**Kick-off: six-axis collaborative robot arm**

A rental firm needs a table-top six-axis collaborative arm, supplied with a vacuum tool, to place for weeks at a time in packing rooms and light assembly shops. People work beside it without a fence. Units are bolted down and removed every month, knocked in transit and run by strangers. We plan 3,000 a year. This is a premium product: service life and quick repair count for more than first cost, but waste doesn't.

**Work**
- Payload 3 kg at the tool face, reach 500 mm from the base axis with the tool pointing down, full shifts.
- At least 150°/s at base, shoulder and elbow, and 300°/s at the wrists.
- Travel each way: base and first two wrist joints 300°, elbow 140°. The last joint turns endlessly.
- Repeatability ±0.1 mm.
- The vacuum tool sorts cartons up to 0.5 kg and needs half a turn. Air comes by a 6 mm hose.

**People**
- It must feel a 10 N touch at the tool.
- If power fails in any pose, the tool face sinks 40 mm at most. A trapped person can then push the stretched arm sideways with 200 N or less.
- No joint gap may admit a fingertip.
- When the cabinet withdraws its enable signal, every joint loses drive, even if the supply stays live.

**Handling and place**
- Under 13 kg with tool and six metres of lead, so one person can carry it.
- A depot technician swaps any joint within an hour with hand tools.
- Indoors, dust and splashes, IP54.

**Interfaces**
- Trolley pad 150 mm across: four M6 bolts on a 110 mm circle, two 5 mm pins on the same circle. The lead may overhang.
- Tool face ISO 9409-1-50-4-M6, with an eight-pin M8 socket giving 12 or 24 V at 0.6 A.
- Existing control cabinet: 48 V, 300 W highest average, earth, data pair and 24 V enable in one 12.1 mm lead.

Processes and suppliers are open.

---

**What a stretched arm asks of its joints**

I start with link lengths. An upper arm of 243.55 mm and a forearm of 213.2 mm put the first wrist axis 457 mm from the shoulder. Wrist 3 stands 85.35 mm beyond wrist 2, so with the tool pointing down its axis reaches 542 mm before I count the sideways offset. That leaves room to bend the elbow at 500 mm.

The worst load comes with everything level and the wrist tilted so that the tool face is furthest out: 457 + √(85.35² + 92.1²) = 582 mm. The payload alone then asks 3 × 9.81 × 0.582 = 17 N m at the shoulder. The arm's own weight roughly doubles that, to 35 N m. The same sum gives 17 N m at the elbow and 5 N m at wrist 1.

Where do the motors go? Motors in the base with belts up the arm would keep the links light, but belts would have to cross joints that turn 300°, and replacing one joint would disturb the others. I put a complete drive in each joint.

One joint size throughout would be simple to stock. But large wrists would add about a kilogram each, some 460 mm out: 3 × 9.81 × 0.46 = 14 N m more at a shoulder that already holds 35. I take three sizes: large for base and shoulder, medium for the elbow, small for the wrists.

The elbow needs a side step. With both tubes in one plane, a 140° fold would still have them overlapping about 88 mm from the elbow. I step the forearm back 93 mm, which leaves 33 mm between the bare tubes. The fold could then go on to between about 155° and 160°, depending on how the upper arm leans, where wrist 1 meets the shoulder; the controller must stop it at 140°, where the model still allows 160°.

**Torque without play**

A planetary gear with 3 arcminutes of play would let the tool face wander 582 × 0.00087 = 0.5 mm, five times the repeatability target. Strain wave gears at 100:1 avoid that. Each drives its link through a crossed roller bearing, which takes the tilting load in one row.

| | Large | Medium | Small |
|---|---|---|---|
| Needed, held level | 35 N m | 17 N m | 5 N m |
| Motor × 100 × 70 % | 42 | 29 | 7 |
| Gear, average and peak | 39 and 54 | 27 and 37 | 8.9 and 11 |
| Drive, rated and peak | 39 and 54 | 27 and 28 | 7 and 9 |

The size 11 gear can't serve the elbow, since 8.9 N m is half of what it needs. A size 17 with a short cup can, and its cup is 9.4 mm shorter than the shoulder's. At 3,000 rpm the large and medium motors give 180°/s. The small ones run at 6,000 rpm for 360°/s.

The wave generator sits on the motor shaft without a coupling, which saves length but makes alignment my problem. The housing's seats for stator and front bearing must have their axes in a zone Ø0.02 mm round the gear seat's.

Each joint has an encoder on the motor and an absolute one on the output. Eighteen bits at 582 mm is 0.014 mm. Two opposite heads read the output ring, so its run-out cancels.

**Letting go safely**

A spring-applied disc brake wouldn't let the arm sink, but its coil must hold back the whole clamping spring, all shift, in a sealed joint. I use a pin that drops between the arms of a star on the motor shaft. Its spring gives under 1 N, and the coil holds it up on 0.36 W.

The price is a small drop before the pin catches. Three star arms mean up to 120° of motor, or 1.2° of joint. The two-armed wrist stars allow 1.8°. Adding shoulder, elbow and two wrist joints at their longest levers gives 12 + 7 + 4 + 3 = 26 mm, before any slip.

The star is clamped between friction linings, so a person can push the arm away. In the large joint, 70 N × 0.4 × 2 faces × 11.3 mm × 100 = 63 N m. That is just over the drive's peak, so the brake holds whatever the motor held.

For the enable signal, a yellow wire runs through all six drive boards. Without it, a cut-off transistor on each board takes the 12 V from gate drivers and solenoid, and the pins fall even if the 48 V stays up.

**Wires that turn with the arm**

Outside cables snag and get torn off on hire. I run power and data through a steel tube in each hollow motor shaft, and the enable wire with them as far as the sixth joint's board. A bush clamps them at one end and a tie at the other, so the twist stays in the free length between. The plugs pass through the tubes, so harnesses are fitted finished. The endless sixth joint gets a capsule slip ring. The tool's hose and lead are strapped outside, because they belong to the job.

**Touch at the tool**

Motor current can't show 10 N reliably through gear friction, so the tool flange is itself a sensor, with four spokes 4 × 4 mm. Ten newtons along the axis gives 2.5 N × 2.6 mm / 10.7 mm³ = 0.6 MPa at the gauges, or 9 microstrain. Foil gauges would barely show it. Silicon ones with a factor of 130 change by 0.1 %.

**Shells and seams for hard use**

Every connection is a spigot in a port, held by radial countersunk screws: eight M4, eight M3 or six M3. A dowel and notch allow one position only. At 63 N m each M4 carries 63 / 0.040 / 8 = 197 N. A rubber ring stretched over the screws hides them, and its lip closes the 1 mm seam at each turning joint.

The housings are die cast in A380 with walls of roughly 2 to 4 mm, then bored. Milling these rooms, ribs and ports from solid would turn most of each block into chips, and 3,000 arms pay for the dies. Wrist 2 has its own casting, because its port reaches 60.7 mm where the other wrists need 42. The elbow bend is cast too.

The arm tubes and base are turned from thick 6061 tube, which needs no tooling and keeps both ends of a tube on one axis. The upper tube, Ø66 with a 57 mm bore, sees 63,000 / 12,500 = 5 MPa when the brake slips. The foot is Ø128, with its bolts in scallops.

Lids are moulded in PC-ABS and meet the housing on a 23° slope. Three screws bear on brass sleeves, so repeated opening doesn't crush the plastic. Gear cases, flanges and carriers are turned. Brake stars, plates and wire bridges are blanked from strip. The vacuum tool is two ABS mouldings.

**Building and mending**

Each joint is built alone: stator, shaft and rear carrier from the lid side, gear and output flange from the other, then brake, encoder rings, board and harness. Joints and tubes are then connected from the base outward, the wires plugged and the lids closed. To swap a joint, the technician opens lids, pulls plugs, rolls back the rubber rings and undoes the radial screws. For the base joint the arm must also come off its pad, since those plugs lie behind the cover underneath. At wrist 3 the tool flange comes off before its plugs can be pulled.

**Check against the brief**

- Payload: met for torque, 35 N m held against 39 rated. Four newton metres is a thin margin. Heat over a full shift is to be tested, since there is no fan or vent. The tool's own weight counts in the 3 kg. If the load's centre lies more than about 90 mm beyond the tool face, wrist 1 passes its rated 7 N m, so such loads must be lighter.
- Reach: met, 542 mm.
- Speed: met by rating, 180 and 360°/s.
- Travel: met for the bare arm, 360° at base and the first two wrist joints, 140° at the elbow where base and table leave room, endless at the last joint. With wrist 1 turned back along the forearm, wrist 2 can't make a full turn, because the tool flange meets the forearm. The tool's hose and lead allow only the sorting job's movements. There are no hard stops, so the controller protects the wires: it stops base, shoulder and the first two wrist joints at 360° each way. The output encoders can't tell one turn from the next, so each drive board must store its joint's last angle. A joint pushed more than half a turn with the power off would be read a turn out and could overtwist its wires. This stays open: the boards need a turn counter that runs without power. The wires' twisting life is to be tested.
- Repeatability: to be tested.
- Cartons: 0.5 kg lifted at 5 m/s² pulls 7.4 N on a cup rated 24 N. Grip on porous board is to be tested. Hose and lead allow the half turn, not endless turning. The 6 mm hose must bring vacuum, as the tool has no ejector; whether the site's air is that is still to be asked.
- 10 N touch: to be tested.
- Sinking: missed by the sum. To the 26 mm by geometry the clutches add their slip as they stop the fall: 12 × 35 / (63 − 35) = 15 mm at the shoulder, 7 × 17 / (32 − 17) = 8 mm at the elbow and about 4 mm at the wrists. That makes 53 mm before gear friction helps, against 40. The stars need more arms, or the motors a brake that shorts their windings when power fails; clutch slip on impact is then to be tested.
- Push: 63 / 0.542 = 116 N sideways, with gear friction on top; to be tested. The slip torque lies above the large gear's repeated peak of 54 N m, so hard stops cost gear life.
- Finger gaps: met at the joints, 1 mm seams under a lip. The folding elbow can still trap a hand between wrist 1 and shoulder: even at the 140° that the brief needs, only about 60 mm stays free, where ISO 13854 asks 100 mm. So the controller must stop the elbow there, and limit speed and force at this fold, where the tool flange meets the forearm and wherever else the arm can close on itself, its base or the table, which costs some pace in these poses. The squeeze is to be measured at all these places before release, and the limits set to keep it within ISO/TS 15066.
- Enable: to be tested, with the cabinet.
- Mass: not shown. The listed 11.45 kg is 1.55 kg under the limit, but the model draws only a stub of the lead; all six metres are to be weighed with arm and tool.
- Joint swap within an hour: to be tested.
- IP54: to be tested. The spigots behind the turning seams have no seal of their own, and need O-rings if a lip lets water by. The earth screw's thread through the base cover is dry, and must be sealed at its outer end.
- Supply: 300 / 48 = 6.3 A; the wiring needs an 8 A slow fuse in the cabinet, and the average is to be tested. The buyer must say whether the cabinet has that fuse and a resistor for braking energy.
- Pad and tool face: met, with a Ø128 foot on the 150 mm pad, bolts and pins on 110 mm, and four M6 on 50 mm round a 31.5 mm recess. The M8 socket fits; its 12 or 24 V supply is to be tested.
- Service life and transit: open. Gear and bearing life over a shift's loads, hard stops included, and the shock of a knock on the sensor's spokes are to be worked out.
- Cost: not costed.

design.py (build123d, millimetres) builds the pieces and their assembly, and ends with product, the parts list, where each made piece names the folder of its shop programs. Its other words: bodies: what moves as one, the first standing still; joins: how the copies of a body hold; joints: a tree, each at 0 in the pose drawn; stops: copies that meet at the end of a range; couples: gears, screws, belts and cables; springs: their two ends; cables: drawn only; order: each copy with the way it comes from, and how far; show: about six seconds of the product at work; stands: false if it is held, hung or bolted down; mounted: what a wall, door or bench holds; yearly: how many are made in a year; spec: the ratings, loads, sizes and flows of such a product; drives: what moves each axis; tools: tool points with their payload; tolerances: datums, sizes and fits that matter, by piece. Part 1 of 4:

FILE: design.py
"""Six-axis collaborative robot arm, 3 kg payload and 500 mm reach, carrying a vacuum tool."""

import math
from functools import cache

from build123d import *


# ---------------------------------------------------------------- axes
SHOULDER_HEIGHT, UPPER_ARM, FOREARM = 151.85, 243.55, 213.2
SHOULDER_OFFSET, ELBOW_OFFSET = 120, 93
WRIST_1_OFFSET, WRIST_2_OFFSET, TOOL_OFFSET = 104.05, 85.35, 92.1
POSE = {"base": 134, "shoulder": 0, "elbow": 78, "wrist 1": 12, "wrist 2": -90, "wrist 3": 25}
TRAVEL = {"base": 360, "shoulder": 360, "elbow": 160, "wrist 1": 360, "wrist 2": 360}
BASE_HEADING = 27  # of the base on the table

# ---------------------------------------------------------------- standard parts
PITCH = {2: 0.4, 2.5: 0.45, 3: 0.5, 4: 0.7, 6: 1}
CLEARANCE = {2.5: 2.9, 3: 3.4, 4: 4.5, 6: 6.6}
CAP_HEAD = {2.5: (4.5, 2), 3: (5.5, 2.5), 4: (7, 3), 6: (10, 5)}  # ISO 4762: head, key
PAN_HEAD = {2.5: (5, 2.1), 3: (5.6, 2.4), 4: (8, 3.1)}  # ISO 7045: head, height
BUTTON_HEAD = {2.5: (4.7, 1.4, 1.5), 3: (5.7, 1.65, 2)}  # ISO 7380: head, height, key
SUNK_HEAD = {3: 5.6, 4: 7.5}  # DIN 965 with Torx T10 and T20
CIRCLIP = {15: (14.3, 1, 2.2, 3.6), 20: (19, 1.2, 2.6, 4)}  # DIN 471: groove, thickness, width, lug
DOWEL, DOWEL_LENGTH, DOWEL_HOLE = 2, 6, 3.7  # ISO 2338
OVER_RIDGES, RIDGE, RIDGE_END = 2.15, 0.5, 0.3  # ISO 8741 and 8745, grooved dowels for where only the press keeps one in: size before it is driven, a ridge's width, its distance from the end
DOWEL_SLOT, DOWEL_FLOAT = 2.1, 0.4  # beside a pilot, a dowel stands in a radial slot and only clocks: its width, and by which a closed one is longer
SHIM_RING = {15: 21, 20: 28}  # DIN 988
G18, G18_PITCH = 9.73, 0.907  # ISO 228 G1/8
# Ways, pitch, mated height and amperes. Power and data have a plug each, 7.8, 6.6, 5.3 and 4.6 over corners, which pass the bores of 9, 7 and 6 in turn
CONNECTORS = {"Large power": (2, 3, 10, 12), "Medium power": (2, 2.5, 5.5, 8), "Small power": (2, 2, 5.5, 5), "Data": (3, 1.25, 5.5, 1),
              "Heavy motor": (3, 2.5, 10, 8), "Light motor": (3, 2, 5.5, 5), "Brake": (2, 1.25, 4, 1), "Signal": (8, 2, 5.5, 5)}

# ---------------------------------------------------------------- all joint modules
SEAM = 1  # between a housing and the link that its output turns
BAND = 1  # by which a flat ring stands over its neck
BAND_STRETCH = 1.3  # by which its bore is moulded under the neck, 1.5 to 2.1 %
BAND_LIP, BAND_TAPER, BAND_TIP = 0.8, 2, 0.5  # its sealing lip: beyond the port's mouth, length, tip
SEAL_GRIP = 0.15  # by which pressed rubber seals are tight
LID_SLOPE, LID_DRAFT, LID_WALL = 23, 2, 1.8
BEAD, BEAD_HEIGHT = 1, 2.4  # rolled edge of a lid
POST_ANGLES = (60, 180, 300)  # lid screws, from the side port
POCKET_DRAFT, POCKET_BLEND = 12, 0.8  # the scallops that they sit in
PAD, PAD_WIDTH, PAD_DRAFT = 0.4, 0.42, 12  # the raised panel on the back of a lid: proud, width over the lid's radius, lean of its sides
GASKET, GASKET_GAP, GASKET_WIDTH = 2, 1.35, 3.1  # self-adhesive closed-cell foam, squeezed by a third
LID_SCREW, SCREW_SEAL = 6, 0.5  # its length, and the washer under its head
LIMITER_WALL, KNURL = 0.4, 0.08  # the brass sleeve that takes its force, and by which that is tight in the lid
WEAR_RING = 0.8
LEAD_IN = 0.4
EDGE_BREAK = 0.4  # radius on the turned rims of base and tubes, which a hand meets
PLAY = 0.04  # on pilots and bonded seats
DRAFT, STOCK = math.tan(math.radians(1.5)), 0.5  # die castings
FIT = 0.01  # on the short pilots of output bearing and bearing carrier, and on the wire tube
GEAR_SEAT, GEAR_RELIEF, CASE_NOSE, CASE_TAPER = 7, 0.4, 3, 0.5  # the gear case is centred, H7/g6, only at the foot of its bore, which its tapered nose finds
SEATS_TRUE = 0.02  # zone round the axis of that seat, for those of stator and front bearing
PULLER, PULLER_DEPTH, PULLER_ANGLES = 3, 6, (75, 255)  # threads to draw a gear case out by
CORD, CORD_GROOVE, CORD_DEPTH = 1, 1.5, 0.75  # O-rings of the grease room: squeezed by a quarter, in grooves filled to 70 %
RIM_CORD, RIM_GROOVE, RIM_DEPTH, BONDED_SEAL, BONDED_SEAL_D = 1.5, 2, 1.2, 1, 7  # the elbow's O-ring, and the seals under its long screws
KEY_DEPTH, KEY_OUT, KEY_HOLE, KEY_NOTCH = 1.7, 2, 6, 3  # the dowel that clocks a connection: below the mouth, proud of the spigot, its hole, its notch
CARRIER_ANGLES, SPLINE_DOWEL_ANGLE = (120, 240), 195
SLEEVE_WALL, FLOOR = 2.5, 3  # round and under the motor
COLLAR = 1.5  # by which the output bearing enters the gear case
SHOULDER, LIP, PRELOAD_GAP, PRELOAD_STRIP = 1.6, 0.8, 0.8, 0.3  # under the front bearing; over the rear bearing and its wave spring
SPACER, BRAKE_PLATE, LINING, BRAKE_GAP, BRAKE_SHIM, BRAKE_WELL = 2, 0.5, 0.8, 1, 0.3, 1  # slip clutch of the brake, sunk into the bearing carrier
STAR, STAR_ROOT, STAR_TIP = 1, 4, 2
PIN, PIN_STROKE, PIN_GUIDE, PLUNGER, PLUNGER_LENGTH, PIN_SPRING, PIN_SPRING_LENGTH = 3, 2, 6, 6, 7, 2, 6  # brake pin
PLUNGER0, PLUNGER1 = PIN_GUIDE + PIN_STROKE, PIN_GUIDE + PIN_STROKE + PLUNGER_LENGTH
SOLENOID, SOLENOID_HEIGHT, SOLENOID_NOSE, SOLENOID_PITCH, COIL_OHMS, COIL_LEAD_ANGLE = 13, 14, 6, 0.5, 16, -40
SHELF0, SHELF = SPACER - BRAKE_WELL - LIP - PRELOAD_GAP + BRAKE_PLATE + LINING + STAR + 0.5, 4  # of the brake bracket, over the carrier
BRACKET_WIDTH, BRACKET_TIP, BRACKET_FOOT, BRACKET_BACK = 14, -5, 3.3, 8.3  # outward from the pin
BRACKET_SCREW, BRACKET_SCREWS = 2.5, [(x, (BRACKET_FOOT + BRACKET_BACK) / 2) for x in (-4.5, 4.5)]
TUBE_WALL, TUBE_GRIP, TUBE_SLOT, TUBE_SLOT_DEPTH = 0.5, 0.03, 1.2, 3  # the wire tube, by which its foot is tight, and the slot in its head
TUBE_NOSE, TUBE_TOE, TUBE_TAPER = 0.8, 0.6, math.tan(math.radians(20))  # its lead-ins: the head's (ISO 3601-2) starts under the fitted O-ring's bore, the foot's enters the flange
FLAT_PLAY = 0.2  # by which a motor shaft's flats are under those of its wave generator
SHIM = 0.15  # friction shim under the boss of a flexspline
BOARD, BOARD_DOWEL, BOARD_DOWEL_HOLE, BOARD_DOWEL_ANGLES = 1.6, 16, 2.05, (45, 195)
READ_HEAD, READ_HEIGHT, READ_GAP = 4, 1, 0.5
ENCODER_RING, RING_LIP, DIMPLE, DIMPLE_DEPTH, DIMPLE_LOW = 3, 0.5, 1.2, 0.4, 0.15  # the motor's ring hangs on the shaft's end by its lip
OUTPUT_RING, SET_SCREW, SET_SCREW_LENGTH, SET_SCREW_TIP, SET_SCREW_ANGLE = 3, 2, 4, 0.5, 210
BRIDGE, BRIDGE_WIDTH, BRIDGE_SCREW, TONGUE_HEAD = 0.8, 4, 5, 1.2  # the bridge that the wires are tied to over the board
WIRE_TIE, WIRE_TIE_WIDTH, CLAMP_LENGTH, CLAMP_GRIP = 1, 2.5, 6, 0.4  # that tie, and the bush that clamps them at the output
BEND = 3.7  # bend radius of a wire, in diameters
DATA_WIRE, COIL_WIRE, FLEX, CRIMP = 0.8, 0.7, 0.3, 5  # and the height over a board at which wires end in their plugs


def circle(diameter, angles):
    """Points on a bolt circle."""
    return [(diameter / 2 * math.cos(math.radians(a)), diameter / 2 * math.sin(math.radians(a))) for a in angles]


def spread(count, start=0):
    return [start + 360 * k / count for k in range(count)]


def row(pitch, count=4):
    """Offsets of wires or contacts that lie side by side."""
    return [pitch * (k - (count - 1) / 2) for k in range(count)]


class Module:
    """One size of joint module. Its origin is where the side port (+x) meets the axis; the lid is at +z, the output at -z."""

    def __init__(j, **sizes):
        vars(j).update(sizes)
        j.face = -j.output_end
        j.neck = j.band_d - 2 * BAND
        j.band_bore = j.neck - BAND_STRETCH
        j.seam_angles = spread(j.seam_screws, 180 / j.seam_screws)
        j.seam_depth = j.band - SUNK_HEAD[j.screw] / 2 - 0.55  # from a port's mouth to its screws
        j.port_depth = j.band + 0.5
        j.rim_low = j.lid_seam - j.r * math.tan(math.radians(LID_SLOPE))
        # levels along the axis, from the output to the lid
        j.flange0 = j.face - SEAM - j.port_depth
        j.race0, j.ring0 = j.face + 0.5, j.face + 1
        j.case0 = j.ring0 + j.roller_width
        j.spline0 = j.case0 + j.cup_length
        j.spline1 = j.spline0 + j.spline_width
        j.wall0 = j.spline1 + j.small_screw + 0.5
        j.wall1 = j.wall0 + j.screw + 2
        j.seal0 = j.spline1 + 0.7
        j.seal1 = j.seal0 + j.seal_width
        j.front0 = j.seal1 + SHOULDER
        j.front1 = j.front0 + j.ball_width
        j.stack0 = j.front1 + 1.2
        j.stack1 = j.stack0 + j.stack
        j.carrier0 = j.stack1 + j.coil + j.coil_room
        j.carrier1 = j.carrier0 + j.carrier
        j.lip0 = j.carrier1 - BRAKE_WELL - LIP
        j.rear1 = j.lip0 - PRELOAD_GAP
        j.rear0 = j.rear1 - j.ball_width
        j.plate0 = j.rear1 + SPACER
        j.star0 = j.plate0 + BRAKE_PLATE + LINING
        j.pin0 = j.carrier1 + SHELF0
        j.spring0 = j.star0 + STAR + LINING + BRAKE_PLATE
        j.clip0 = j.spring0 + BRAKE_GAP + BRAKE_SHIM
        j.board0 = j.carrier1 + j.lower_post
        j.board1 = j.board0 + BOARD
        j.motor_ring0, j.output_ring0 = j.board0 - READ_HEIGHT - READ_GAP - ENCODER_RING, j.board1 + READ_HEIGHT + READ_GAP
        j.shaft0, j.shaft1 = j.spline0 - 3, j.motor_ring0 + ENCODER_RING - RING_LIP
        j.steady0, j.dimple = j.motor_ring0 - j.tube_ball_width, j.motor_ring0 + ENCODER_RING / 2 - DIMPLE_LOW
        j.tube1 = j.output_ring0 + OUTPUT_RING
        j.boss0, j.bridge0 = j.board1 + j.upper_post, j.board1 + j.bridge_post
        j.gear_seat0, j.rim_groove0, j.tube_groove0 = j.wall0 - GEAR_SEAT, j.ring0 + 3, j.race0 + 1.6
        # across the axis
        j.lip_bore, j.cam_flats = math.ceil(j.ball_race + 1), j.shaft - 1
        j.tube_journal = j.tube - FIT  # slides in its steady bearing, and so leaves the motor shaft to its preload
        j.flats, j.tube_tip = j.cam_flats - FLAT_PLAY, j.tube_journal - 2 * TUBE_NOSE * TUBE_TAPER
        j.journal, j.tube_seat = j.shaft + 0.006, j.tube_ball - 0.01  # k5, M6
        j.tube_race, j.shaft_bore, j.tube_seal, j.output_ring = j.tube + 1.4, j.tube + 2, j.tube + 4, j.tube + 13
        j.wear_bore, j.wear_d = j.spigot + 0.3, j.band_d + 1
        j.gear_bore, j.brake_well = j.gear_d + GEAR_RELIEF, SHIM_RING[j.shaft] + 1
        j.limiter = CLEARANCE[j.small_screw] + 2 * LIMITER_WALL
        j.star_bore, j.star_hub = j.shaft + 0.2, j.shaft + 5
        j.board_d = 2 * j.r - 8
        j.pin_r = j.posts / 2 - 5
        j.bracket_screws = [(x, j.pin_r + y) for x, y in BRACKET_SCREWS]
        j.gear_screws = circle(j.gear_circle, spread(6, 30))
        j.blind = j.gear_circle < j.stator + 2 * SLEEVE_WALL  # the long screws cross the grease room, and end under the motor sleeve
        j.spline_screws = circle(j.spline_circle, spread(j.spline_count))
        j.cup_screws = circle(j.cup_circle, spread(6))
        j.flange_screws = circle(j.flange_circle, spread(6, 30))
        j.post_points, j.carrier_screws = circle(j.posts, POST_ANGLES), circle(j.posts, CARRIER_ANGLES)
        j.gear_dowel, j.flange_dowel = circle(j.gear_d - 4.5, [180]), circle(j.flange_circle, [180])
        j.pullers, j.board_dowels = circle(j.gear_circle, PULLER_ANGLES), circle(j.posts, BOARD_DOWEL_ANGLES)
        j.spline_dowel = circle(j.spline_circle, [SPLINE_DOWEL_ANGLE])
        j.gear_head = j.wall1 - j.gear_screw
        j.flange_head = j.flange0 + j.screw + 0.5
        _, j.plug_pitch, j.plug_height, j.amps = CONNECTORS[j.motor_connector]
        j.power = j.name + " power"
        _, j.bus_pitch, _, j.bus_amps = CONNECTORS[j.power]
        j.wire_way, j.notch = j.r - 6, 11 * j.plug_pitch
        j.carrier_notch, j.board_notch = j.wire_way - 3, j.wire_way - 2
        j.board_bore, j.board_hole = j.tube + 2, j.small_screw + 0.2
        j.output_heads, (j.motor_head,) = circle(j.output_ring - READ_HEAD, spread(2)), circle(j.motor_ring - READ_HEAD, [135])
        j.bend = BEND * j.wire
        j.port_plug = (j.wire_way - 2 * j.bend, 2.6 * j.plug_pitch)
        j.motor_plug = (j.wire_way - 2 * j.bend, -2.6 * j.plug_pitch)
        j.bridge_x, j.tie_x = j.carrier_screws[0][0], -j.bend - TONGUE_HEAD - WIRE_TIE_WIDTH / 2 - 0.5
        j.bundle_width, j.bundle_height = max(2 * j.tube_wire, 3 * DATA_WIRE), j.tube_wire + DATA_WIRE
        j.tube_plug = (j.bridge_x - 5.5, 0)  # the sockets' tails stand 1.6 under the board: these 5 or more outside the motor's encoder ring, the brake's 2
        (j.brake_plug,) = [(x, j.pin_r + y) for x, y in circle(SOLENOID + 8, [COIL_LEAD_ANGLE])]
        j.lead_width, j.lead_floor = 3 * j.plug_pitch + 1, j.stack1 + 0.8
        # the power and the data plug of a harness stand side by side
        j.bus = {j.power: -1.5 * CONNECTORS["Data"][1] - 1, "Data": j.bus_pitch + 1}
        j.bus_row = [middle + y for kind, middle in j.bus.items() for y in row(CONNECTORS[kind][1], CONNECTORS[kind][0])]
        j.connectors = j.bus_plugs(j.port_plug, 1) + j.bus_plugs(j.tube_plug, -1) + [(j.motor_connector, j.motor_plug), ("Brake", j.brake_plug)]

    def bus_plugs(j, at, side):
        return [(kind, (at[0], at[1] + side * middle)) for kind, middle in j.bus.items()]


LARGE = Module(
    name="Large", r=45, output_end=60, port=59, band_d=88, band=8.5, blend=10, lid_seam=27, lid_top=56, lid_edge=10,
    wall=3, spigot=80, screw=4, small_screw=3, seam_screws=8, seam_screw=10, flange_circle=42, flange_screw=12,
    gear_d=82, gear_circle=73, gear_screw=45, race=50, roller_width=14, case_pilot=55, gear_ring=63,  # output bearing and O-ring
    gear="cup component set 17", gear_torque=(39, 54), spline=60, spline_width=6.5, spline_circle=54, spline_count=12, spline_screw=12,
    cup=43.2, cup_length=21.4, boss=27.2, boss_width=3.6, cup_circle=19, cup_screw=(4, 10), gear_grams=(75, 30, 45),
    stator=60, stack=13, coil=4.5, coil_room=3, stator_bore=43, rotor_bore=33, slots=18, poles=20, motor="0.6 N m, 5.4 A", motor_grams=(88, 78, 52),
    shaft=20, ball="6804", ball_d=32, ball_width=7, ball_race=23.8, seal=26, seal_width=4, waves=4, preload=85,
    tube=10, tube_ball=15, tube_ball_width=4, tube_seal_width=3, motor_ring=32,
    carrier=3, posts=72, lower_post=11, upper_post=15, bridge_post=12, motor_connector="Heavy motor", draw=2.5, wire=1.6, tube_wire=1.6,
    star_arms=3, brake_strip=0.3, brake_spring="free height 2.6, 70 N",
    rated=39, peak=54, speed=180)
MEDIUM = Module(
    name="Medium", r=37.5, output_end=44, port=48, band_d=73, band=7, blend=7, lid_seam=22, lid_top=49, lid_edge=11,
    wall=2.7, spigot=66, screw=3, small_screw=3, seam_screws=8, seam_screw=8, flange_circle=33, flange_screw=10,
    gear_d=69, gear_circle=54, gear_screw=35, race=40, roller_width=11, case_pilot=48, gear_ring=67,  # output bearing and O-ring
    gear="short cup component set 17", gear_torque=(27, 37), spline=60, spline_width=6.5, spline_circle=54, spline_count=6, spline_screw=12,
    cup=43.2, cup_length=12, boss=27.2, boss_width=3.6, cup_circle=19, cup_screw=(4, 10), gear_grams=(75, 24, 50),
    stator=50, stack=14, coil=4, coil_room=2, stator_bore=35, rotor_bore=26, slots=18, poles=20, motor="0.42 N m, 4.4 A", motor_grams=(69, 43, 49),
    shaft=15, ball="6802", ball_d=24, ball_width=5, ball_race=17.9, seal=21, seal_width=3, waves=3, preload=45,
    tube=8, tube_ball=12, tube_ball_width=3.5, tube_seal_width=3, motor_ring=27,
    carrier=2.5, posts=59, lower_post=10, upper_post=12, bridge_post=8, motor_connector="Light motor", draw=1.5, wire=1.3, tube_wire=1.1,
    star_arms=3, brake_strip=0.25, brake_spring="free height 2.1, 45 N",
    rated=27, peak=28, speed=180)
SMALL = Module(
    name="Small", r=32, output_end=WRIST_2_OFFSET - SEAM - 42, port=42, band_d=63, band=7, blend=6, lid_seam=19, lid_top=40, lid_edge=9,
    wall=2.5, spigot=56, screw=3, small_screw=2.5, seam_screws=6, seam_screw=8, flange_circle=25, flange_screw=10,
    gear_d=58, gear_circle=50, gear_screw=35, race=34, roller_width=8, case_pilot=39, gear_ring=42,  # output bearing and O-ring
    gear="cup component set 11", gear_torque=(8.9, 11), spline=40, spline_width=5, spline_circle=35, spline_count=6, spline_screw=10,
    cup=28, cup_length=17.2, boss=17.5, boss_width=2.4, cup_circle=12.5, cup_screw=(2.5, 6), gear_grams=(25, 10, 13),
    stator=40, stack=8, coil=3.6, coil_room=2, stator_bore=25.5, rotor_bore=18, slots=12, poles=14, motor="0.1 N m, 1.7 A", motor_grams=(30, 30, 13),
    shaft=15, ball="6702", ball_d=21, ball_width=4, ball_race=17, seal=21, seal_width=3, waves=3, preload=30,
    tube=7, tube_ball=11, tube_ball_width=3, tube_seal_width=2, motor_ring=24,
    carrier=2.5, posts=49, lower_post=10, upper_post=8, bridge_post=7, motor_connector="Light motor", draw=1.2, wire=1.1, tube_wire=1.1,
    star_arms=2, brake_strip=0.18, brake_spring="free height 2.1, 16 N",
    rated=7, peak=9, speed=360)
# Rated is the lesser of the motor's torque through the gear, at 70 %, and the gear's limit of average torque; peak is the controller's limit, within the gear's repeated peak.
# Stretched out level with 3 kg, the shoulder holds 35 N m, the elbow 17 and wrist 1 holds 5.
# At peak torque the gears thrust their shafts with 64, 33 and 16 N: toward the output into the housing's shoulder, and the other way with less than the preload.
LONG_PORT = WRIST_1_OFFSET - SEAM - SMALL.output_end  # wrist 2 stands further off wrist 1
RATIO = 100

# ---------------------------------------------------------------- base
BASE_D, BASE_SKIRT = 128, 20
BASE_TOP = SHOULDER_HEIGHT - LARGE.output_end - SEAM
BASE_CIRCLE, BASE_BOLTS = 110, spread(4, 45)  # four M6 bolts to the table
SCALLOP, SCALLOP_AT, SCALLOP_FLARE = 8.5, 56.5, 15
BASE_BORE = 76
BASE_PIN, BASE_SLOT, BASE_PIN_DEPTH = 5, 7, 8  # locating hole and slot
COVER_D, COVER, COVER_SEAT, COVER_RECESS, COVER_THREAD = 97, 3, 97.5, 3.3, 7
COVER_RING, COVER_RING_SEAT, COVER_RING_DEPTH = 77, 81, 1.55  # its O-ring
TERMINAL_FLANGE, LUG, TOOTH_WASHER = 3, 0.8, 0.4
COVER_SCREWS = circle(88, spread(4, 45))
TERMINAL_X, TERMINAL_WIDTH, TERMINAL_HEIGHT, TERMINAL_FLOOR, TERMINAL_PITCH, CORES = 14, 14, 20, 16, 3.5, 6
EARTH_AT, TERMINAL_AT, *TERMINAL_SCREWS = [(TERMINAL_X, y) for y in (24, 0, -15, 15)]  # on the cover
GLAND, GLAND_PITCH, GLAND_Z, GLAND_FACE, GLAND_SPOT = 20, 1.5, 16, 60.5, 29.5

# ---------------------------------------------------------------- tubes and elbow bend
UPPER_TUBE, UPPER_BORE, FORE_TUBE, FORE_BORE = 66, 57, 54, 47
UPPER_LIP, FORE_LIP, FLARE, FLARE_BLEND = 2.5, 2, 1.1, 6
BEND_END, BEND_PORT = ELBOW_OFFSET - MEDIUM.output_end - SEAM, 47
BEND_PIVOT = (BEND_PORT - SMALL.band, 0, BEND_END - MEDIUM.band)
BEND_ROWS = [(0, 3, 77, 37), (10, 3.1, 77.8, 36.9), (25, 3.6, 81, 36.5), (45, 5, 83, 35.4), (65, 7.2, 77.5, 33.7), (80, 8.8, 73.8, 32.4), (90, 9.5, 72.5, 31.5)]  # angle, inside, outside, half width
BEND_WALL, BEND_KEY, FORE_KEY = 3, 180, 180  # and where the dowels of the elbow and of the forearm's far end stand

# ---------------------------------------------------------------- tool flange: the face is ISO 9409-1-50-4-M6
FLANGE_D, FLANGE_CIRCLE, FLANGE_RECESS, FLANGE_RECESS_DEPTH, FLANGE_PIN = 63, 50, 31.5, 6.2, 6
FLANGE_THREADS, FLANGE_PIN_AT = circle(FLANGE_CIRCLE, spread(4, 45)), circle(FLANGE_CIRCLE, [0])
PLATE, SENSOR0, SENSOR_TOP = 8, 8.6, TOOL_OFFSET - SMALL.output_end - SEAM
SENSOR_BORE, PLATE_BOSS, PLATE_BOSS_TOP = 40.2, 39.6, 13.5
O_RING, O_CORD, O_GROOVE0, O_GROOVE = 37, 2, 9.6, 2.6
WEB0, WEB1, HUB, HUB_PILOT, SPOKE, SPOKE_FILLET = 15.5, 19.5, 21, 6, 4, 1.6  # flexure of the force sensor
SPOKE_ANGLES = spread(4, 45)
HUB_SCREWS, HUB_DOWEL, HUB_THREAD = circle(15, spread(6)), circle(15, [30]), 7
LEDGE, BOARD_ROOM, TOOL_BOARD = 24, 53, 52
TOOL_BOARD_SCREWS, TOOL_BOARD_HOLE, TOOL_BOARD_THREAD = circle(46, POST_ANGLES), 2.7, 5.3
IO_PLUG, TOOL_DRAW = (17.5, 0), 0.3
GAUGE_AT, GAUGE_SPAN, GAUGE_FILM = 14.6, 5.2, 0.15  # middle of a spoke, and from the gauges at one end to those at the other
TAIL_WAYS, TAIL_PITCH, TAIL_SLOT, TAIL_SLOT_AT, TAIL_SOCKET_AT, TAIL_SOCKET_HEIGHT = 4, 1, 1.2, 18.4, 15.5, 3  # each film's flex tail has its own slot and socket
SOCKET, SOCKET_PITCH, SOCKET_Z, SOCKET_FACE, SOCKET_SPOT = 8, 1, 35, 30.7, 12  # M8 tool socket

# ---------------------------------------------------------------- vacuum tool
TOOL_D, TOOL_LENGTH, NOSE_D, NOSE_LENGTH = 68, 93, 63, 37
TOOL_SLEEVE, SLEEVE_FLANGE, TOOL_PIN, INSERT = 8, 1, 2.8, 4
TOOL_WALL, TOOL_LID, TOOL_DRAFT = 2.5, 4, math.tan(math.radians(0.6))
NOSE_TOP, NOSE_WALL, NOSE_PLAY, NOSE_PAD, AIR_HOLE = 14 - TOOL_LENGTH, 3.2, 0.15, 27.4, 10
TOOL_SCREW_Z, TOOL_SCREW_ANGLES = 8 - TOOL_LENGTH, spread(3, 42)
AIR_Z, AIR_ANGLE, NOSE_END = -TOOL_LENGTH - 17, 132, -TOOL_LENGTH - NOSE_LENGTH
NOSE_SCREW_ANGLES = [angle - AIR_ANGLE for angle in TOOL_SCREW_ANGLES]
TOOL_SEAM, TOOL_SEAM_ANGLE = 0.5, 21  # depth of the groove along the body
VENT, VENT_Z, VENT_ANGLES = 3, AIR_Z + 3, (-94, -47)  # in the nose, from the hose fitting
TIES, HOSE_TIE = (60, 158), 102  # cable ties, along the forearm
HOSE, TOOL_LEAD, ARM_LEAD = 6, 4.5, 12.1
TIE, TIE_WIDTH = 1.3, 4.8
LEAD_TIE_Z = 3  # the black tie round the tool plate
LEAD_GRIP_AT, LEAD_GRIP_ANGLE = 37, -90  # its second loop holds the tool lead, so that no pull reaches the plug
# Its service loop behind the tool is 490 long from tie to tie, where the job needs 390.
# Link, angle from the socket, radius, height over the flange, and heading (outward, round, up)
LEAD_LOOP = [("wrist 2", -32, 44, 16, (-0.2, -1, -0.4)), ("wrist 2", -98, 66, -25, (1, -0.5, -1)), ("wrist 2", -120, 88, -55, (0.1, -1, -0.3)),
             ("tool", -134, 88, -58, (0, -1, 0)), ("tool", -150, 72, -54, (-1, -0.25, 0.3)), ("tool", -135, 48, -42, (-0.2, 1, 0.5))]
LEAD_BOW, LEAD_BOW_TILT = 16, 35  # its bend from the tie round into the plug

UP = (Align.CENTER, Align.CENTER, Align.MIN)
CUT = Mode.SUBTRACT
ALONG_X = Location(Plane((0, 0, 0), x_dir=(0, 0, 1), z_dir=(1, 0, 0)))  # lays z along a side port
FAR = 110  # cores run out past the casting


# ================================================================ features
def half_section(points):
    """A section to revolve about z, from corners (radius, z) or (radius, z, fillet)."""
    with BuildSketch(Plane.XZ) as section:
        with BuildLine():
            Polyline(*[p[:2] for p in points], close=True)
        make_face()
        for r, z, radius in (p for p in points if len(p) == 3):
            fillet(section.vertices().sort_by_distance((r, z))[0], radius)
    return section.sketch


def turned(points, mode=Mode.ADD):
    revolve(half_section(points), Axis.Z, mode=mode)


def disc(d, z0, z1, mode=Mode.ADD):
    with Locations((0, 0, (z0 + z1) / 2)):
        Cylinder(d / 2, abs(z1 - z0), mode=mode)


def cone(d0, d1, z0, z1, mode=Mode.ADD):
    (z0, d0), (z1, d1) = sorted([(z0, d0), (z1, d1)])
    with Locations((0, 0, z0)):
        Cone(d0 / 2, d1 / 2, z1 - z0, align=UP, mode=mode)


def groove(root, width, z0, z1):
    turned([(root, z0), (root + width, z0), (root + width, z1), (root, z1)], CUT)


def holes(points, d, z0, z1):
    with Locations(*points):
        disc(d, z0, z1, CUT)


def run_out(m):
    """Drilled depth beyond a blind thread."""
    return 2 * PITCH[m]


def tapped(points, m, z, depth):
    """Blind threads from the face at z; depth has the sign of the way in."""
    holes(points, m, z, z + depth)
    holes(points, m - PITCH[m], z, z + depth + math.copysign(run_out(m), depth))


def thread_depth(m, screw_in):
    return screw_in + 2 * PITCH[m]


def seat(d, mouth, floor):
    """A bore with its lead-in."""
    disc(d, mouth, floor, CUT)
    cone(d + 2 * LEAD_IN, d, mouth, mouth + math.copysign(LEAD_IN, floor - mouth), CUT)


def radial(z, angles):
    """Places whose z points outward from the axis."""
    return [Pos(0, 0, z) * Rot(0, 0, a) * ALONG_X for a in angles]


def seam_port(j, mouth, key=0):
    """The socket of a connection, open to +z: neck for the flat ring, seat for the spigot, notch for its dowel, countersunk radial holes."""
    with BuildPart(mode=Mode.PRIVATE) as collar:
        disc(2 * j.r + 10, mouth - j.band, mouth + 2)
        disc(j.neck, mouth - j.band, mouth, CUT)
    add(collar.part, mode=CUT)
    seat(j.spigot, mouth, mouth - j.port_depth)
    with Locations(Rot(0, 0, key) * Pos(j.spigot / 2, 0, mouth)):
        Box(10, DOWEL + PLAY, 2 * KEY_NOTCH, mode=CUT)
    with Locations(*radial(mouth - j.seam_depth, j.seam_angles)):
        disc(j.screw + 0.2, j.spigot / 2 - 1, j.neck / 2 + 1, CUT)
        cone(SUNK_HEAD[j.screw] + 0.4, 1, j.neck / 2 + 0.1, j.neck / 2 - (SUNK_HEAD[j.screw] - 0.8) / 2, CUT)


def key_hole(j, z, key=0):
    holes(radial(z, [key]), DOWEL, j.spigot / 2 - KEY_HOLE, j.spigot / 2)


def dowel_slot(j):
    """From the gear's dowel out through the rim."""
    (x, y), length = j.gear_dowel[0], 4
    with BuildSketch() as slot:
        with Locations((x - length / 2 + 0.2, y)):
            SlotCenterToCenter(length, DOWEL_SLOT)
    return slot.sketch


def clocking_slot(dowel):
    """For the dowel of a piece that a seat or pilot centres"""
    ((x, y),) = dowel
    with BuildSketch() as slot:
        with Locations((x, y)):
            SlotCenterToCenter(DOWEL_FLOAT, DOWEL_SLOT, rotation=math.degrees(math.atan2(y, x)))
    return slot.sketch


def seam_thread_depth(j):
    return thread_depth(j.screw, j.seam_screw - (j.neck - j.spigot) / 2)


def lid_plane(j, above=0):
    slope = math.radians(LID_SLOPE)
    return Plane((0, 0, j.lid_seam), x_dir=(math.cos(slope), 0, math.sin(slope)), z_dir=(-math.sin(slope), 0, math.cos(slope))).offset(above)


# ================================================================ joint housings
@cache
def housing_skin(j):
    """Barrel and side port with their blend, before the ends are trimmed."""
    with BuildPart() as skin:
        Cylinder(j.r, 2 * FAR, rotation=(0, 0, 180))
        Cylinder(j.band_d / 2, FAR, rotation=(0, 90, 0), align=UP)
        fillet([e for e in skin.edges() if e.geom_type not in (GeomType.LINE, GeomType.CIRCLE)], j.blend)
    return skin.part


def inner_wall(j, z):
    return (j.r - j.wall + (z - j.lid_seam) * DRAFT, z)


@cache
def gear_room(j):
    """Cored from the output end, up to the bulkhead"""
    mouth, pad, hub = j.face - STOCK, j.wall0 - STOCK, j.seal / 2 + SLEEVE_WALL
    seal, lip, seal1 = j.seal / 2 - 0.4, j.lip_bore / 2 - 0.8, j.seal1 - STOCK
    with BuildPart() as room:
        turned([(0, mouth - 2), (j.gear_bore / 2 - 0.25, mouth - 2), (j.gear_bore / 2 - 0.3 - (pad - mouth) * DRAFT, pad), (j.spline / 2 - 1, pad),
                (j.spline / 2 - 2, j.wall0), (hub + 1, j.wall0, 0.8), (hub, j.seal0), (seal, j.seal0), (seal - 0.2, seal1, 0.5), (lip + 0.1, seal1),
                (lip, j.front0 + STOCK), (0, j.front0 + STOCK)])
    return room.part


@cache
def motor_room(j):
    """Cored from the lid end: bearing hub, motor sleeve, and five ribs with screw bosses"""
    top, floor, hub = j.carrier0 + STOCK, j.wall0 + FLOOR, j.ball_d / 2 + SLEEVE_WALL
    bore, sleeve, boss = j.stator / 2 - 0.3, j.stator / 2 + SLEEVE_WALL, j.small_screw + 3
    with BuildPart() as room:
        turned([(0, j.front0 + STOCK), (j.ball_d / 2 - 0.7, j.front0 + STOCK), (j.ball_d / 2 - 0.3, j.front1), (hub - 0.2, j.front1, 0.5), (hub + 0.2, floor, 0.8),
                (bore - (top - floor) * DRAFT, floor, 0.8), (bore, top), (sleeve, top), (sleeve + (top - j.wall1) * DRAFT, j.wall1, 0.5),
                inner_wall(j, j.wall1), inner_wall(j, j.lid_top), (0, j.lid_top)])
        with Locations(*j.post_points, *j.carrier_screws):
            cone(boss + 2 * (top - j.wall1) * DRAFT, boss, j.wall1, top, CUT)
        if j.blind:
            with Locations(*circle(j.gear_circle + 1.5, spread(6, 30))):
                cone(boss + 0.4, boss, j.wall1, j.wall1 + 5, CUT)
        for start, end, height in ((sleeve - 1.5, j.posts / 2, top), (j.posts / 2, j.r, j.rim_low - 0.5)):
            with BuildSketch(Plane.XY.offset(j.wall1)):
                for angle in POST_ANGLES + CARRIER_ANGLES:
                    with Locations(Rot(0, 0, angle) * Pos((start + end) / 2, 0)):
                        Rectangle(end - start, boss - 0.8)
            extrude(amount=height - j.wall1, taper=1.5, mode=CUT)
    return room.part


@cache
def port_room(j, port):
    """Cored from the side port; it opens into the wire way round the motor sleeve"""
    mouth = port + STOCK + 2
    with BuildPart() as room:
        with Locations(ALONG_X):
            cone(j.spigot - 1.2 - 2 * mouth * DRAFT, j.spigot - 1.2, 0, mouth)
        turned([(0, -FAR), (j.r - 0.3, -FAR), (j.r - 0.3, j.wall1), inner_wall(j, j.wall1), inner_wall(j, j.lid_top), (0, j.lid_top)], CUT)
    return room.part


def cast_neck(j, mouth):
    """Stock for the neck of a port."""
    cone(j.neck + 1.1, j.neck + 0.6, mouth - j.band, mouth + STOCK)


@cache
def housing_envelope(j, port):
    with BuildPart() as body:
        add(housing_skin(j))
        split(bisect_by=lid_plane(j), keep=Keep.BOTTOM)
        split(bisect_by=Plane.XY.offset(j.face - STOCK), keep=Keep.TOP)
        split(bisect_by=Plane.YZ.offset(port - j.band), keep=Keep.BOTTOM)
        disc(j.posts + j.small_screw + 5, j.wall1, j.carrier0 + STOCK)
        with Locations(ALONG_X):
            cast_neck(j, port)
    return body.part


def lead_slot(j):
    """Where the motor leads leave the sleeve"""
    with BuildSketch() as slot:
        with Locations((j.stator / 2, j.motor_plug[1])):
            SlotCenterToCenter(6, j.lead_width)
    return slot.sketch


def carrier_thread(j):
    return thread_depth(j.small_screw, 8 - j.carrier)


def gear_thread(j):
    return thread_depth(j.screw, j.wall1 - j.wall0)


def make_housing(j, port=None):
    port = port or j.port
    with BuildPart() as housing:
        add(housing_envelope(j, port))
        for room in (gear_room(j), motor_room(j), port_room(j, port)):
            add(room, mode=CUT)
        # output end
        disc(2 * j.r + 2, j.face - 2, j.face, CUT)
        turned([(j.spline / 2 - 3, j.face), (j.gear_d / 2, j.face), (j.gear_d / 2, j.wall0), (j.spline / 2 - 3, j.wall0)], CUT)
        seat(j.gear_bore, j.face, j.gear_seat0)
        seat(j.seal, j.seal0, j.seal1)
        disc(j.lip_bore, j.seal0, j.front0, CUT)
        tapped(j.gear_screws, j.screw, j.wall0, gear_thread(j))
        holes(j.gear_dowel, DOWEL, j.wall0, j.wall0 + DOWEL_HOLE)
        # lid end
        disc(j.posts + j.small_screw + 5, j.carrier0, j.carrier0 + 1, CUT)
        seat(j.stator + PLAY, j.carrier0, j.stack0)
        seat(j.ball_d, j.front1, j.front0)
        tapped(j.post_points + j.carrier_screws, j.small_screw, j.carrier0, -carrier_thread(j))
        extrude(Plane.XY.offset(j.lead_floor) * lead_slot(j), amount=j.carrier0 - j.lead_floor, mode=CUT)
        # side port
        with Locations(ALONG_X):
            seam_port(j, port)
    return housing.part


# ================================================================ lids and rings
def lid_dome(j, inset):
    low = j.rim_low - 4
    lean = (j.lid_top - inset - low) * math.tan(math.radians(LID_DRAFT))
    return [(0, low), (j.r + 0.4 - inset, low), (j.r + 0.4 - inset - lean, j.lid_top - inset, j.lid_edge - inset), (0, j.lid_top - inset)]


def lid_crown(j):
    """The dome with a scallop for each screw, open outward and blended in."""
    floor = j.boss0 + LID_WALL
    with BuildPart() as crown:
        turned(lid_dome(j, 0))
        with BuildSketch(Plane.XY.offset(floor)):
            for angle in POST_ANGLES:
                with Locations(Rot(0, 0, angle) * Pos(j.posts / 2 + 5, 0)):
                    SlotCenterToCenter(10, PAN_HEAD[j.small_screw][0] + 0.5)
        extrude(amount=j.lid_top + 1 - floor, taper=-POCKET_DRAFT, mode=CUT)
        fillet(crown.edges(Select.NEW), POCKET_BLEND)
    return crown.part


def lid_pad(j):
    low, top = j.rim_low - 4, (j.rim_low + j.boss0) / 2
    with BuildPart() as pad:
        turned(lid_dome(j, -PAD))
        with BuildSketch(Plane.XY.offset(top)):
            with Locations((-j.r, 0)):
                Rectangle(10, PAD_WIDTH * j.r)
        extrude(amount=low - top, taper=-PAD_DRAFT, mode=Mode.INTERSECT)
    return pad.part


@cache
def lid_skin(j):
    with BuildPart() as skin:
        cone(2 * (j.r + BEAD + 0.3), 2 * (j.r + BEAD - 0.7), j.rim_low - 4, j.lid_top)
        split(bisect_by=lid_plane(j, GASKET_GAP + BEAD_HEIGHT), keep=Keep.BOTTOM)
        fillet(skin.faces().filter_by(GeomType.PLANE).sort_by(Axis.Z)[-1].edges(), 1)
        add(lid_crown(j))
        add(lid_pad(j))
        split(bisect_by=lid_plane(j, GASKET_GAP), keep=Keep.TOP)
    return skin.part


@cache
def lid_room(j):
    """Inside of a lid, less the three screw bosses that run into its wall"""
    with BuildPart() as room:
        turned(lid_dome(j, LID_WALL))
        with BuildSketch(Plane.XY.offset(j.boss0)):
            for angle in POST_ANGLES:
                with Locations(Rot(0, 0, angle) * Pos(j.posts / 2 + 5, 0)):
                    SlotCenterToCenter(10, PAN_HEAD[j.small_screw][0] + 3.2)
        extrude(amount=j.lid_top - j.boss0, taper=-POCKET_DRAFT, mode=CUT)
        with Locations(*j.post_points):
            disc(j.limiter, j.boss0, j.boss0 + LID_WALL)
    return room.part


def make_lid(j):
    with BuildPart() as lid:
        add(lid_skin(j))
        add(lid_room(j), mode=CUT)
    return lid.part


def make_lid_gasket(j):
    with BuildPart() as gasket:
        with BuildSketch():
            for r, mode in ((j.r + 0.4, Mode.ADD), (j.r + 0.4 - GASKET_WIDTH, CUT)):
                Ellipse(r / math.cos(math.radians(LID_SLOPE)), r, mode=mode)
        extrude(amount=GASKET)
    return gasket.part


def make_ring(bore, d, width):
    with BuildPart() as ring:
        disc(d, 0, width)
        disc(bore, 0, width, CUT)
    return ring.part


def make_flat_ring(j):
    """Drawn as moulded, in 55 Shore A. Stretched on, it seals screws and dowel notch; its lip presses the next tube, or, with 60 to 85 N, the wear ring
    on the housing's machined face, so that spigot and output bearing lie behind a closed seam. The greased wear ring drags with 0.3 to 0.6 N m."""
    bore, rim, tip = j.band_bore / 2, j.band_d / 2, j.band + BAND_LIP
    with BuildPart() as ring:
        turned([(bore, 0), (rim, 0), (rim, tip - BAND_TAPER), ((j.neck + BAND_TIP) / 2, tip), ((j.neck - BAND_TIP) / 2, tip), (bore, tip - BAND_TAPER)])
    return ring.part


def make_wear_ring(j):
    return make_ring(j.wear_bore, j.wear_d, WEAR_RING)


# ================================================================ made pieces inside a module
def gear_case_section(j):
    """Outside and inside, each from the bulkhead to the output bearing, whose collar centres the flexspline in the circular spline."""
    r, recess, bore, pilot, floor = (j.gear_d - PLAY) / 2, j.spline / 2, j.cup / 2 + 1, j.case_pilot / 2, j.case0 + COLLAR + 0.3
    return ([(r - CASE_TAPER, j.wall0), (r, j.wall0 - CASE_NOSE), (r, j.case0)],
            [(recess + LEAD_IN, j.wall0), (recess, j.wall0 - LEAD_IN), (recess, j.spline0), (bore, j.spline0), (bore, floor), (pilot, floor),
             (pilot, j.case0 + LEAD_IN), (pilot + LEAD_IN, j.case0)])


def case_grooves(j):
    """Face and floor of the O-ring grooves inside the circle of long screws. The elbow is sealed outside its screws, on the output bearing's rim."""
    return [] if j.blind else [(j.wall0, j.wall0 - CORD_DEPTH), (j.case0, j.case0 + CORD_DEPTH)]


def spline_thread(j):
    return thread_depth(j.small_screw, j.spline_screw - j.spline_width)


def make_gear_case(j):
    outside, inside = gear_case_section(j)
    with BuildPart() as case:
        turned(outside + inside[::-1])
        holes(j.gear_screws, CLEARANCE[j.screw], j.case0, j.wall0)
        tapped(j.spline_screws, j.small_screw, j.spline0, -spline_thread(j))
        extrude(Plane.XY.offset(j.spline0) * clocking_slot(j.spline_dowel), amount=-DOWEL_HOLE, mode=CUT)
        extrude(Plane.XY.offset(j.wall0) * dowel_slot(j), amount=-DOWEL_HOLE, mode=CUT)
        holes(j.gear_dowel, DOWEL, j.case0, j.case0 + DOWEL_HOLE)
        tapped(j.pullers, PULLER, j.case0, PULLER_DEPTH)
        for face, floor in case_grooves(j):
            groove(j.gear_ring / 2, CORD_GROOVE, face, floor)
    return case.part


def output_flange_section(j):
    """Outside, from the pilot in the bearing to the face in the next link."""
    r, pilot, hub, top = (j.spigot - PLAY) / 2, (j.tube + 7 - FIT) / 2, j.race / 2 - 0.5, j.race0 + 1.5
    return [(pilot - LEAD_IN, top), (pilot, top - LEAD_IN), (pilot, j.race0), (hub, j.race0), (hub, j.face), (r, j.face), (r, j.flange0 + 0.3), (r - 0.3, j.flange0)]


def make_output_flange(j):
    outside = output_flange_section(j)
    with BuildPart() as flange:
        turned([(0, outside[0][1]), *outside, (0, j.flange0)])
        seat(j.tube, outside[0][1], j.flange0)
        holes(j.flange_screws, CLEARANCE[j.screw], j.flange0, j.race0)
        holes(j.flange_screws, 2 * j.screw, j.flange0, j.flange_head)
        extrude(Plane.XY.offset(j.race0) * clocking_slot(j.flange_dowel), amount=-DOWEL_HOLE, mode=CUT)
        tapped(radial(j.face - SEAM - j.seam_depth, j.seam_angles), j.screw, j.spigot / 2, -seam_thread_depth(j))
        key_hole(j, j.face - SEAM - KEY_DEPTH)
    return flange.part


def wire_tube_rounds(j):
    """Diameter, from and to: the foot in the output flange, and the journal for seal, bearing and encoder ring."""
    foot = output_flange_section(j)[0][1]
    return [(j.tube + TUBE_GRIP, j.flange0 + TUBE_TOE, foot), (j.tube_journal, foot, j.tube1 - TUBE_NOSE)]


def wire_tube_tapers(j):
    """Two diameters and their levels: the lead-ins of foot and head."""
    (foot, toe, _), (journal, _, nose) = wire_tube_rounds(j)
    return [(foot - 2 * TUBE_TOE * TUBE_TAPER, foot, j.flange0, toe), (journal, j.tube_tip, nose, j.tube1)]


def make_wire_tube(j):
    with BuildPart() as tube:
        for ground in wire_tube_rounds(j):
            disc(*ground)
        for ground in wire_tube_tapers(j):
            cone(*ground)
        disc(j.tube - 2 * TUBE_WALL, j.flange0, j.tube1, CUT)
        with Locations(Rot(0, 0, SET_SCREW_ANGLE) * Pos(j.tube / 2, 0, j.tube1)):  # gives the encoder ring its angle, and 0.7 each way to set its gap
            Box(j.tube / 2, TUBE_SLOT, 2 * TUBE_SLOT_DEPTH, mode=CUT)
    return tube.part


def motor_shaft_section(j):
    """Outside, from the encoder end to the wave generator."""
    r, collar, rotor = j.journal / 2, j.ball_race / 2 - 0.2, (j.rotor_bore - PLAY) / 2
    return [(r - 0.3, j.shaft1), (r, j.shaft1 - 0.3), (r, j.rear0), (collar, j.rear0), (collar, j.stack1), (rotor - LEAD_IN, j.stack1),
            (rotor, j.stack1 - LEAD_IN), (rotor, j.stack0), (rotor + 1, j.stack0), (rotor + 1, j.front1 + 0.4), (collar, j.front1 + 0.4),
            (collar, j.front1), (r, j.front1), (r, j.shaft0 + 0.3), (r - 0.3, j.shaft0)]


def circlip_grooves(j):
    """From and to, behind the wave generator and over the brake."""
    thick = CIRCLIP[j.shaft][1]
    return [(j.spline0 - thick, j.spline0 + 0.1), (j.clip0 - 0.1, j.clip0 + thick)]


def shaft_flats(j):
    """From and to: a pair drives the wave generator, another the brake plates."""
    return [(j.shaft0, j.spline1), (j.shaft1, j.plate0 - 0.3)]


def make_motor_shaft(j):
    with BuildPart() as shaft:
        turned([(j.shaft_bore / 2, j.shaft1), *motor_shaft_section(j), (j.shaft_bore / 2, j.shaft0)])
        seat(j.tube_seat, j.shaft1, j.steady0)
        holes(radial(j.dimple, [SET_SCREW_ANGLE]), DIMPLE, j.shaft / 2 - DIMPLE_DEPTH, j.shaft)
        seat(j.tube_seal, j.shaft0, j.shaft0 + j.tube_seal_width)
        for z0, z1 in circlip_grooves(j):
            groove(CIRCLIP[j.shaft][0] / 2, 1, z0, z1)
        for z0, z1 in shaft_flats(j):
            with Locations(*[(0, side * (j.flats / 2 + 1), (z0 + z1) / 2) for side in (-1, 1)]):
                Box(j.shaft, 2, abs(z1 - z0), mode=CUT)
    return shaft.part

def carrier_section(j):
    """Outside, from the bearing hub to the brake face."""
    hub, spigot, step = j.ball_d / 2 + 2, (j.stator + PLAY - FIT) / 2, j.carrier0 - 1.2
    return [(hub, j.rear0), (hub, step), (spigot - 0.3, step), (spigot, step + 0.3), (spigot, j.carrier0), (j.board_d / 2, j.carrier0), (j.board_d / 2, j.carrier1)]


def wire_notch(j, floor):
    """The way past carrier and board on the port's side."""
    with BuildSketch() as notch:
        with Locations((floor + 10, 0)):
            RectangleRounded(20, j.notch, 2.5)
    return notch.sketch


def make_bearing_carrier(j):
    with BuildPart() as carrier:
        turned([(j.lip_bore / 2, j.rear0), *carrier_section(j), (j.lip_bore / 2, j.carrier1)])
        seat(j.ball_d, j.rear0, j.lip0)
        disc(j.brake_well, j.carrier1 - BRAKE_WELL, j.carrier1, CUT)
        holes(j.board_dowels, DOWEL, j.carrier0, j.carrier1)
        holes(j.post_points + j.carrier_screws, CLEARANCE[j.small_screw], j.carrier0, j.carrier1)
        holes(j.bracket_screws, CLEARANCE[BRACKET_SCREW], j.carrier0, j.carrier1)
        extrude(Plane.XY.offset(j.carrier1) * wire_notch(j, j.carrier_notch), amount=-j.carrier, mode=CUT)
    return carrier.part


def make_brake_star(j):
    """Light, with few and tapered arms, so that one arm takes up the star's own spin as a spring."""
    with BuildPart() as star:
        with BuildSketch() as blank:
            Circle(j.star_hub / 2)
            with PolarLocations(0, j.star_arms, 90 + 180 / j.star_arms):
                Polygon((j.shaft / 2, -STAR_ROOT / 2), (j.pin_r + 1, -STAR_TIP / 2), (j.pin_r + 1, STAR_TIP / 2), (j.shaft / 2, STAR_ROOT / 2), align=None)
            fillet(blank.vertices().filter_by(lambda v: math.hypot(v.X, v.Y) < j.pin_r), 3)
            fillet(blank.vertices().filter_by(lambda v: math.hypot(v.X, v.Y) > j.pin_r), 0.6)
            Circle(j.star_bore / 2, mode=CUT)
        extrude(amount=STAR)
    return star.part


def make_brake_plate(j):
    with BuildPart() as plate:
        with BuildSketch():
            Circle(j.star_bore / 2)
            Rectangle(j.star_hub, j.flats + 0.1, mode=Mode.INTERSECT)
        bore = extrude(amount=BRAKE_PLATE, mode=Mode.PRIVATE)
        disc(SHIM_RING[j.shaft], 0, BRAKE_PLATE)
        add(bore, mode=CUT)
    return plate.part


BRACKET_SECTION = [(BRACKET_FOOT, 0), (BRACKET_BACK, 0), (BRACKET_BACK, SHELF0 + SHELF), (BRACKET_TIP, SHELF0 + SHELF), (BRACKET_TIP, SHELF0), (BRACKET_FOOT, SHELF0)]


def make_brake_bracket():
    """Stands on the bearing carrier and reaches over the star. It takes the blow on the pin, and the solenoid's heat."""
    with BuildPart() as bracket:
        with BuildSketch(Plane.YZ) as section:
            Polygon(*BRACKET_SECTION, align=None)
            fillet(section.vertices(), LEAD_IN)
        extrude(amount=BRACKET_WIDTH / 2, both=True)
        disc(SOLENOID_NOSE, 0, SHELF0 + SHELF, CUT)  # M6 x 0.5
        holes(BRACKET_SCREWS, BRACKET_SCREW, 0, SHELF0 + SHELF)
    return bracket.part


def make_drive_board(j):
    with BuildPart() as board:
        disc(j.board_d, 0, BOARD)
        disc(j.board_bore, 0, BOARD, CUT)
        holes(j.post_points + j.carrier_screws, j.board_hole, 0, BOARD)
        holes(j.board_dowels[:1], BOARD_DOWEL_HOLE, 0, BOARD)
        with BuildSketch():
            with Locations(j.board_dowels[1]):
                SlotCenterToCenter(0.6, BOARD_DOWEL_HOLE, rotation=sum(BOARD_DOWEL_ANGLES) / 2 - 90)
            with Locations((0, j.pin_r + 10)):
                SlotCenterToCenter(20, SOLENOID + 1, rotation=90)
        extrude(amount=BOARD, mode=CUT)
        extrude(wire_notch(j, j.board_notch), amount=BOARD, mode=CUT)
    return board.part


def make_wire_bridge(j):
    """Spans the board's own two standoffs. The wires are tied to its tongue, so that their twist ends there and not in the plugs."""
    with BuildPart() as bridge:
        with BuildSketch() as blank:
            with Locations((j.bridge_x, 0)):
                Rectangle(BRIDGE_WIDTH, math.dist(*j.carrier_screws))
                Rectangle(-j.bend - j.bridge_x, j.bundle_width, align=(Align.MIN, Align.CENTER))
            with Locations((-j.bend, 0)):
                Rectangle(TONGUE_HEAD, j.bundle_width + 1.8 * WIRE_TIE, align=(Align.MAX, Align.CENTER))
            with Locations(*j.carrier_screws):
                Circle(j.small_screw + 0.5)
            fillet(blank.vertices().filter_by(lambda v: abs(v.Y) < j.carrier_screws[0][1] - 1), BRIDGE / 2)
            with Locations(*j.carrier_screws):
                Circle(CLEARANCE[j.small_screw] / 2, mode=CUT)
        extrude(amount=BRIDGE)
    return bridge.part


# ================================================================ base, tubes and elbow bend
BASE_SECTION = [(LARGE.neck / 2, BASE_TOP), (LARGE.neck / 2, BASE_TOP - LARGE.band), (LARGE.r, BASE_TOP - LARGE.band, EDGE_BREAK), (BASE_D / 2, BASE_SKIRT - 1, 6),
                (BASE_D / 2, 0.8), (BASE_D / 2 - 0.8, 0)]


def scallop():
    """The pocket of one table bolt, open to +x."""
    flare = math.radians(SCALLOP_FLARE)
    tip = SCALLOP_AT - SCALLOP / math.sin(flare)
    mouth = BASE_D / 2 + 12
    with BuildSketch() as pocket:
        Polygon((tip, 0), (mouth, (tip - mouth) * math.tan(flare)), (mouth, (mouth - tip) * math.tan(flare)), align=None)
        fillet(pocket.vertices().sort_by(Axis.X)[0], SCALLOP)
    return pocket.sketch


def base_slot():
    """The second table pin stands in a slot"""
    with BuildSketch() as slot:
        with Locations((0, -BASE_CIRCLE / 2)):
            SlotOverall(BASE_SLOT, BASE_PIN, rotation=90)
    return slot.sketch


def make_base():
    with BuildPart() as base:
        turned([(BASE_BORE / 2, BASE_TOP), *BASE_SECTION, (BASE_BORE / 2, 0)])
        seam_port(LARGE, BASE_TOP)
        for angle in BASE_BOLTS:
            extrude(Pos(0, 0, BASE_SKIRT) * Rot(0, 0, angle) * scallop(), amount=BASE_TOP, mode=CUT)
        holes(circle(BASE_CIRCLE, BASE_BOLTS), CLEARANCE[6], 0, BASE_SKIRT)
        holes([(0, BASE_CIRCLE / 2)], BASE_PIN, 0, BASE_PIN_DEPTH)
        extrude(base_slot(), amount=BASE_PIN_DEPTH, mode=CUT)
        seat(COVER_SEAT, 0, COVER_RECESS)
        disc(COVER_RING_SEAT, COVER_RECESS, COVER_RECESS + COVER_RING_DEPTH, CUT)
        tapped(COVER_SCREWS, 3, COVER_RECESS, COVER_THREAD)
        with Locations(*radial(GLAND_Z, [180])):
            disc(GLAND, 0, GLAND_FACE, CUT)  # M20 x 1.5
            disc(GLAND_SPOT, GLAND_FACE, BASE_D, CUT)
    return base.part


def make_base_cover():
    with BuildPart() as cover:
        disc(COVER_D, 0, COVER)
        holes(COVER_SCREWS, CLEARANCE[3], 0, COVER)
        with Locations(*COVER_SCREWS):
            cone(SUNK_HEAD[3] + 0.2, 1, 0, (SUNK_HEAD[3] - 0.8) / 2, CUT)
        holes([EARTH_AT, *TERMINAL_SCREWS], 3, 0, COVER)
    return cover.part


def tube_section(d, lip, low, z0, high, z1):
    """Outside of an arm tube between the mouths z0 and z1 of two ports: spigot, lip and flare at each end."""
    def end(j, z, way):
        r, tip = (j.spigot - PLAY) / 2, z - way * (j.port_depth - 0.2)
        return [(r - LEAD_IN, tip), (r, tip + way * LEAD_IN), (r, z), (j.r, z, EDGE_BREAK), (j.r, z + way * lip, 1.5), (d / 2, z + way * (lip + FLARE * (j.r - d / 2)), FLARE_BLEND)]
    return end(low, z0, 1) + end(high, z1, -1)[::-1]


UPPER_ENDS = (LARGE, LARGE.port, MEDIUM, UPPER_ARM - MEDIUM.port)
FORE_ENDS = (SMALL, BEND_PORT, SMALL, FOREARM - SMALL.port)


def tube_keys(ends, far_key):
    """Module, level and angle of the dowel in each spigot."""
    low, z0, high, z1 = ends
    return [(low, z0 - KEY_DEPTH, 0), (high, z1 + KEY_DEPTH, far_key)]


def arm_tube(d, bore, lip, ends, far_key=0):
    low, z0, high, z1 = ends
    outside = tube_section(d, lip, *ends)
    with BuildPart() as tube:
        turned([(bore / 2, outside[0][1]), *outside, (bore / 2, outside[-1][1])])
        for j, z in ((low, z0 - low.seam_depth), (high, z1 + high.seam_depth)):
            holes(radial(z, j.seam_angles), j.screw, bore / 2 - 1, j.spigot / 2 + 1)
        for key in tube_keys(ends, far_key):
            key_hole(*key)
    return tube.part


def make_upper_arm_tube():
    return arm_tube(UPPER_TUBE, UPPER_BORE, UPPER_LIP, UPPER_ENDS)


def make_forearm_tube():
    return arm_tube(FORE_TUBE, FORE_BORE, FORE_LIP, FORE_ENDS, FORE_KEY)


def bend_plane(angle, reach=0):
    """A cross section of the elbow bend; its normal points on toward the forearm."""
    a = math.radians(angle)
    outward = Vector(-math.cos(a), 0, -math.sin(a))
    return Plane(Vector(BEND_PIVOT) + outward * reach, x_dir=-outward, z_dir=(math.sin(a), 0, -math.cos(a)))


@cache
def bend_skin(wall=0):
    with BuildPart() as skin:
        for angle, inside, outside, half in BEND_ROWS:
            with BuildSketch(bend_plane(angle, (inside + outside) / 2)):
                Ellipse((outside - inside) / 2 - wall, half - wall)
        loft()
    return skin.part


@cache
def bend_envelope():
    with BuildPart() as body:
        add(bend_skin())
        cast_neck(MEDIUM, BEND_END)
        with Locations(ALONG_X):
            cast_neck(SMALL, BEND_PORT)
    return body.part


@cache
def bend_rooms():
    """The two straight cores of the bend, which meet at its mitre"""
    rooms = []
    for j, place, mouth, keep in ((MEDIUM, Location(), BEND_END, Keep.BOTTOM), (SMALL, ALONG_X, BEND_PORT, Keep.TOP)):
        with BuildPart() as room:
            add(bend_skin(BEND_WALL))
            split(bisect_by=bend_plane(45), keep=keep)
            with Locations(place):
                disc(j.neck, mouth - j.band, mouth + 2)
                cone(j.spigot - 1.2 - 2 * FAR * DRAFT, j.spigot - 1.2, mouth + 2 - FAR, mouth + 2, Mode.INTERSECT)
        rooms.append(room.part)
    return rooms


def make_elbow_bend():
    with BuildPart() as bend:
        add(bend_envelope())
        for room in bend_rooms():
            add(room, mode=CUT)
        seam_port(MEDIUM, BEND_END, BEND_KEY)
        with Locations(ALONG_X):
            seam_port(SMALL, BEND_PORT)
    return bend.part


# ================================================================ tool flange with its force sensor
def sensor_windows():
    """Four windows leave the spokes that the strain gauges sit on"""
    with BuildSketch() as windows:
        Circle(SENSOR_BORE / 2 - 0.6)
        Circle(HUB / 2, mode=CUT)
        for angle in SPOKE_ANGLES[:2]:
            Rectangle(FLANGE_D, SPOKE, rotation=angle, mode=CUT)
        fillet(windows.vertices(), SPOKE_FILLET)
    return windows.sketch
